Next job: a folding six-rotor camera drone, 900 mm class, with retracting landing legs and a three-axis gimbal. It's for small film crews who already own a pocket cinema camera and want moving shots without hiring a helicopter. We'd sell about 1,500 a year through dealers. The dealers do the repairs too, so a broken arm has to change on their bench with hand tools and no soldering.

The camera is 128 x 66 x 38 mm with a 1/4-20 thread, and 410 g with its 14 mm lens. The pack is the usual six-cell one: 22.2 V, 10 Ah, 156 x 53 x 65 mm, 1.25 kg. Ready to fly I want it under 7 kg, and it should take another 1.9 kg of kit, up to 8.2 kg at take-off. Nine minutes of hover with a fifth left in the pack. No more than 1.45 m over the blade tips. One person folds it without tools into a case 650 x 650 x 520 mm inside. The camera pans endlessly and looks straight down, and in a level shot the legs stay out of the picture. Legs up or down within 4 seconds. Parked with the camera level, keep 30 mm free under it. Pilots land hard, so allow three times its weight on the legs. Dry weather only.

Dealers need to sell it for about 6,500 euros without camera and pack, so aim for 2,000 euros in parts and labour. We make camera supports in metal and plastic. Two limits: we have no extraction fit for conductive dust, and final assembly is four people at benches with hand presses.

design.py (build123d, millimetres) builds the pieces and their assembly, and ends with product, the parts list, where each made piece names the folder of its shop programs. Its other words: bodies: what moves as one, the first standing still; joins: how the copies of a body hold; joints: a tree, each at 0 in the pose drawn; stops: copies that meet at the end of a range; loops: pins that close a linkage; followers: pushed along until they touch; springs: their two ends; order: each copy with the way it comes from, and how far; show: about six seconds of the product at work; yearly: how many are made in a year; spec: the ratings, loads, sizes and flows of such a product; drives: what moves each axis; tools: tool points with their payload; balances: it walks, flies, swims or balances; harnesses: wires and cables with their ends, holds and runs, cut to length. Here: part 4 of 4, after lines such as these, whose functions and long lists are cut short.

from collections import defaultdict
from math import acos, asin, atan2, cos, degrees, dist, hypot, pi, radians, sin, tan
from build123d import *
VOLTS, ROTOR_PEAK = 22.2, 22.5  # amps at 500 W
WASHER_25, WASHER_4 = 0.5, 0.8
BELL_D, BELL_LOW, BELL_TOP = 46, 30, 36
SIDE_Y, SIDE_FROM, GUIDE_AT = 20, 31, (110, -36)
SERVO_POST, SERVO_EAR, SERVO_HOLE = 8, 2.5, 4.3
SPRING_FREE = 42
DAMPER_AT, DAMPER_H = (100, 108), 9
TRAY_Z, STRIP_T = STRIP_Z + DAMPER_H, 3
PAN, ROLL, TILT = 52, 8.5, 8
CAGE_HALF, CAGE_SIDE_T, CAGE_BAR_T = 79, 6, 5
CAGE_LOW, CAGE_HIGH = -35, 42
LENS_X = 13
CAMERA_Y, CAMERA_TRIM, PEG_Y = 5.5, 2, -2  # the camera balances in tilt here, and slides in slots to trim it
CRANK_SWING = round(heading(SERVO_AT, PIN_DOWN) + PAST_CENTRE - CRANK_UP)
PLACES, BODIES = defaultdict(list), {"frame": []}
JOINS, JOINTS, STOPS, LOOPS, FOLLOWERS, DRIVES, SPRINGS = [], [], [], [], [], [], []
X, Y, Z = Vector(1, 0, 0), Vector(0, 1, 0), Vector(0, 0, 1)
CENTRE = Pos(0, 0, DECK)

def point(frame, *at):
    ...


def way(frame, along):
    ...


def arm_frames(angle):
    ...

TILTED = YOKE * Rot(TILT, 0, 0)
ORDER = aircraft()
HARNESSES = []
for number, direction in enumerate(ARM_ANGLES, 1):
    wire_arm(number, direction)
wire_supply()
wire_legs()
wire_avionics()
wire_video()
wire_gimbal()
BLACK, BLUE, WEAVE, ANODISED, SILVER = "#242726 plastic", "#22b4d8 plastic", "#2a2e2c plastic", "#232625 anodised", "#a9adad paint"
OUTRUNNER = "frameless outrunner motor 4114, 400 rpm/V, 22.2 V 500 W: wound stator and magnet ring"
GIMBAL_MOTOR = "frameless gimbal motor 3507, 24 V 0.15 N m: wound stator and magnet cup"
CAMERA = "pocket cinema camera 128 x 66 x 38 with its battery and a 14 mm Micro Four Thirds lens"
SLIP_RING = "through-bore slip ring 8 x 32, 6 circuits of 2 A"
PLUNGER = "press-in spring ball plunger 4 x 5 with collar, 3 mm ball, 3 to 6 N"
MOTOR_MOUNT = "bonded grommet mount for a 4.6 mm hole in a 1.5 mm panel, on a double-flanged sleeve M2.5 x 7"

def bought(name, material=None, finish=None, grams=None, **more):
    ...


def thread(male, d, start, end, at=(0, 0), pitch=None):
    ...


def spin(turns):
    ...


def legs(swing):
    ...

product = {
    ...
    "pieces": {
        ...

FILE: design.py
        "Servo post": bought("aluminium hexagon standoff M2.5 x 8, tapped through", "aluminium", ANODISED, 0.4, threads=[thread(False, 2.5, 0, SERVO_POST)]),
        "Servo grommet": bought("rubber servo grommet for a 4.3 mm hole, 2.5 mm ear", "rubber", "black rubber", 0.1),
        "Servo eyelet": bought("flanged servo eyelet 2.6 x 3.3 x 6", "brass", "brass", 0.2),
        "Crank bush": bought("flanged plain bush 10 x 12 x 3.5, flange 15, PTFE lined", "bronze", "dark grey paint", 1.4),
        "Guide pad": bought("round nylon spacer 8 x 6.5, tapped M3", "PA6", BLACK, 0.3, threads=[thread(False, 3, 0, 6.5)]),
        "Link sleeve": bought("ground steel sleeve 4 x 6 e7 x 6", "hardened steel", "ground steel", 0.7),
        "Cap screw M4x16": bought("ISO4762 M4x16"),
        "Lock nut M4": bought("ISO10511 M4"),
        "Leg sleeve": bought("spacer sleeve 6.1 x 9 x 6.5", "acetal (POM)", BLACK, 0.3),
        "Leg spring": bought(f"extension spring 0.6 x 4.6, free length {SPRING_FREE}, with eyes", "stainless spring steel 301", "steel", 2.2),
        "Crank stop": bought("round standoff 6 x 40, tapped M3 both ends", "aluminium", ANODISED, 2.7, threads=[thread(False, 3, s * SIDE_Y, s * (SIDE_Y - 8)) for s in (1, -1)]),
        "Board spacer": bought("spacer sleeve 2.7 x 5 x 3", "PA6", BLACK, 0.05),
        "Nut M3": bought("ISO4032 M3"),
        "Clinch nut": bought("CLINCH M3"),  # a knurled broaching nut, soldered to its pad
        "Power module": bought("avionics power module, 6S in, 7.4 V 5 W out", "aluminium", SILVER, 24),
        "Inertial unit": bought("damped inertial unit, CAN", "aluminium", "dark grey paint", 68),
        "Status lamp": bought("status lamp module, CAN, 1 W", "PC", BLACK, 14),
        "Flight controller": bought("flight controller with 2.4 GHz receiver, 54 x 39 x 14.9", "aluminium", SILVER, 62),
        "Display module": bought("on-screen display module, CAN, composite video in and out", "aluminium", SILVER, 20),
        "Rivet": bought("blind rivet 3 x 8, dome, aluminium, grip 3.5 to 5", "aluminium", "aluminium", 0.3, set=True),
        "Bearing 684 outer ring": bought("BEARING 684"),
        "Bearing 684 inner ring": bought("BEARING 684"),
        "Rotor stator": bought(OUTRUNNER, "silicon steel and copper", "copper", 88),
        "Magnet ring": bought(OUTRUNNER, "steel ring with neodymium magnets", "#4b4f4e paint", 33),
        "Shim": bought("shim ring 4 x 5.6 x 0.5", "steel", "steel", 0.05),
        "Shaft clip": bought("DIN6799 3.2"),
        "Motor damper": bought(MOTOR_MOUNT, "silicone", "grey rubber", 0.15),
        "Damper sleeve": bought(MOTOR_MOUNT, "aluminium", "aluminium", 0.2),
        "Blade sleeve": bought("precision spacer sleeve 3.1 x 6 h9 x 9", "stainless steel", "steel", 1.5),
        "Blade washer": bought("nylon shim washer 6.1 x 10 x 0.5", "PA6", BLACK, 0.03),
        "Blade wave washer": bought("wave washer 6.2 x 11, free height 1.2, 60 N a mm", "stainless spring steel 301", "steel", 0.15),
        "Friction washer": bought("self-adhesive friction washer 4.2 x 9 x 0.3", "polyurethane rubber", "black rubber", 0.02),
        "Disc spring": bought("disc spring washer 8 x 4.2 x 0.4, DIN 2093 A, free height 0.6, 210 N", "spring steel", "blackened steel", 0.11),
        "Plunger case": bought(PLUNGER, "stainless steel", "steel", 0.2),
        "Plunger ball": bought(PLUNGER, "hardened stainless steel", "steel", 0.1),
        "Lead clip": bought("nylon P-clip 6 mm, 10 wide, M4, black", "PA6", BLACK, 0.65, flexible=True),
        "Battery lead clip": bought("nylon P-clip 12 mm, 10 wide, M4, black", "PA6", BLACK, 1.1, flexible=True),
        "Plate grommet": bought("rubber grommet for a 44 mm hole, 2 mm panel", "rubber", "black rubber", 3),
        "Washer M4": bought("ISO7089 M4"),
        "Satellite puck": bought("GPS and compass puck 62 x 14.3", "ABS", "#d9dcda plastic", 36),
        "Lock nut M3": bought("ISO10511 M3"),
        "Bus hub": bought("CAN bus hub", "aluminium", SILVER, 8),
        "Video transmitter": bought("5.8 GHz video transmitter with patch aerial, 7 to 28 V 3 W", "aluminium", "#242726 paint", 24),
        "Video converter": bought("HDMI to composite video converter with camera remote lead, 7 to 28 V 1.5 W", "aluminium", "#242726 paint", 10),
        "Wave washer": bought("wave washer 5.3 x 9, light, free height 1.3, 20 N a mm", "stainless spring steel 301", "steel", 0.1),
        "Payload damper": bought("rubber buffer mount 17 x 9 M3, two tapped holes", "rubber", "black rubber", 4, threads=[thread(False, 3, 0, 4), thread(False, 3, DAMPER_H, DAMPER_H - 4)]),
        "Stop pin": bought("hardened dowel pin 3 m6 x 12, steel, ISO 8734", "hardened steel, 60 HRC", "ground steel", 0.67),
        "Bearing 688 outer ring": bought("BEARING 688"),
        "Bearing 688 inner ring": bought("BEARING 688"),
        "Camera": bought(CAMERA, "magnesium", "#262a29 plastic", 355, threads=[thread(False, 6.35, CAGE_LOW + CAGE_BAR_T, CAGE_LOW + 12, (LENS_X, 0), 1.27)]),
        "Lens": bought(CAMERA, "PC", "#1c1e1e plastic", 55),  # sold apart, and held by its bayonet
        "Video plug": bought("angled micro HDMI plug, moulded on its lead", "PVC", BLACK, 1.5),
        "Remote plug": bought("angled 2.5 mm jack plug, moulded on its lead", "PVC", BLACK, 1.5),
        "Cable bush": bought("silicone cable bush for a 6 mm hole, 3 long", "silicone", "black rubber", 0.05),
        "Gimbal rotor": bought(GIMBAL_MOTOR, "steel cup with neodymium magnets", "nickel", 28),
        "Encoder magnet": bought("neodymium encoder magnet 4 x 2.5, magnetised across its diameter", "neodymium", "nickel", 0.24),
        "Yoke pin": bought("dowel pin 3 m6 x 6, stainless, ISO 2338", "stainless steel", "ground steel", 0.33),
        "Bearing wave washer": bought("wave washer 8.1 x 10.6, free height 1.1, 40 N a mm", "stainless spring steel 301", "steel", 0.06),
        "Gimbal stator": bought(GIMBAL_MOTOR, "silicon steel and copper", "copper", 38),
        "Pan spacer": bought("spacer sleeve 8.1 x 10 x 10", "aluminium", "aluminium", 0.7),
        "Slip ring stator": bought(SLIP_RING, "PBT-GF30", BLACK, 22),
        "Slip ring rotor": bought(SLIP_RING, "PBT-GF30", BLACK, 9),
        "Accessory plug": bought("EC3 plug with sleeved tail", "PA6", "#1440d0 plastic", 6),
        "Battery": bought("lithium polymer pack 6S 22.2 V 10000 mAh 15C with anti-spark socket", "lithium polymer cells", BLACK, 1250),
        "Battery strap": bought("hook-and-loop strap 20 x 300", "fabric", "black fabric", 6, flexible=True),
        "Forming screw 2.5x8": bought("thread-forming socket screw for plastics 2.5 x 8", "steel", "zinc steel", 0.4, threads=[thread(True, 2.5, 0, -8, pitch=-1.1)]),
        "Button screw M2.5x6": bought("ISO7380 M2.5x6"),
        "Button screw M2.5x5": bought("ISO7380 M2.5x5"),
        "Servo screw M2.5x10": bought("button head socket screw M2.5 x 10 with a captive 6 mm washer", "steel", "blackened steel", 0.55, threads=[thread(True, 2.5, 0, WASHER_25 - 10)]),
        "Button screw M3x5": bought("ISO7380 M3x5"),
        "Button screw M3x8": bought("ISO7380 M3x8"),
        "Button screw M2.5x12": bought("ISO7380 M2.5x12"),
        "Shoulder screw 4x4": bought("shoulder screw 4 x 4, M3, 12.9", "alloy steel 12.9", "blackened steel", 1.5, threads=[thread(True, 3, 0, -4.5)]),
        "Shoulder screw 4x3": bought("shoulder screw 4 x 3, M3, 12.9", "alloy steel 12.9", "blackened steel", 1.4, threads=[thread(True, 3, 0, -4)]),
        "Button screw M2.5x8": bought("ISO7380 M2.5x8"),
        "Forming screw 2.5x12": bought("thread-forming socket screw for plastics 2.5 x 12", "steel", "zinc steel", 0.5, threads=[thread(True, 2.5, 0, -12, pitch=-1.1)]),
        "Cap screw M2x4": bought("ISO4762 M2x4"),
        "Button screw M2.5x20": bought("ISO7380 M2.5x20"),
        "Blade screw M3x14": bought("button head socket screw M3 x 14, 12.9, with a captive 9 mm washer and a locking patch", "alloy steel 12.9", "blackened steel", 1.25, threads=[thread(True, 3, 0, WASHER_4 - 14)]),
        "Pivot screw M4x35": bought("button head socket screw M4 x 35, plain shank", "stainless steel", "steel", 4, threads=[thread(True, 4, -30.5, -35)]),
        "Clip screw M4x8": bought("button head socket screw M4 x 8 with a captive 9 mm washer", "steel", "blackened steel", 1.4, threads=[thread(True, 4, 0, WASHER_4 - 8)]),
        "Lug screw M3x6": bought("ISO7380 M3x6"),
        "Cap screw M3x14": bought("ISO4762 M3x14"),
        "Shoulder screw 5x10": bought("shoulder screw 5 x 10, M4, 12.9", "alloy steel 12.9", "blackened steel", 4, threads=[thread(True, 4, -2, -8)]),
        "Forming screw 2.5x10": bought("thread-forming socket screw for plastics 2.5 x 10", "steel", "zinc steel", 0.5, threads=[thread(True, 2.5, 0, -10, pitch=-1.1)]),
        "Button screw M3x6": bought("ISO7380 M3x6"),
        "Cap screw M2x10": bought("ISO4762 M2x10"),
        "Tripod screw": bought("thumb screw 1/4-20 x 10", "stainless steel", "steel", 9, threads=[thread(True, 6.35, 0, -10, pitch=1.27)]),
        "Set screw M3x3": bought("ISO4026 M3x3"),
        "Cap screw M2x5": bought("ISO4762 M2x5"),
        "Button screw M2.5x25": bought("ISO7380 M2.5x25"),
        "Set screw M3x4": bought("ISO4026 M3x4"),
        "Button screw M2.5x30": bought("ISO7380 M2.5x30"),
        "Cap screw M3x18": bought("ISO4762 M3x18"),
    },
    "bodies": BODIES,
    "joins": JOINS,
    "joints": sorted(JOINTS, key=lambda joint: (joint["on"] != "frame") + joint["name"].startswith("blade")),
    "stops": STOPS,
    "loops": LOOPS,
    "followers": FOLLOWERS,
    "springs": SPRINGS,
    "drives": DRIVES,
    "harnesses": HARNESSES,
    "order": ORDER,
    "tools": [
        {"on": "Lens-1", "at": point(TILTED, LENS_X, CAMERA_Y - 43, 3), "payload_kg": 0},
        {"on": "Battery tray-1", "at": point(CENTRE, 0, 0, TRAY_Z), "payload_kg": 1.84},  # what is left up to the take-off mass of 8.2 kg
    ],
    "balances": True,  # it flies, and lands on its lowered legs
    "show": [
        {"move": {**spin(3), "pan": -PAN, "roll": -ROLL, "tilt": 25}, "seconds": 1.2, "steady": True},
        {"move": {**spin(7), "pan": 130, "roll": 4, "tilt": 82}, "seconds": 1.6, "steady": True},
        {"move": {**spin(11), "pan": 360 - PAN, "roll": -18, "tilt": -15}, "seconds": 1.6, "steady": True},
        {"move": {**spin(16), **legs(CRANK_SWING), "roll": -ROLL, "tilt": -TILT}, "seconds": 2, "steady": True},
    ],
    "spec": {
        "grams": 6360,  # 3380 empty, 224 avionics, 410 camera and lens; gimbal 1100 and battery 1250 are estimates
        "volts": VOLTS,
        "watts": 1020,  # in hover; 3000 for seconds
        "loads": [{"on": "Motor bell-1", "newtons": 25, "way": way(arm_frames(0)[2], Z), "at": point(arm_frames(0)[2], 0, 0, BELL_TOP)}],  # a rotor's full thrust
    },
}
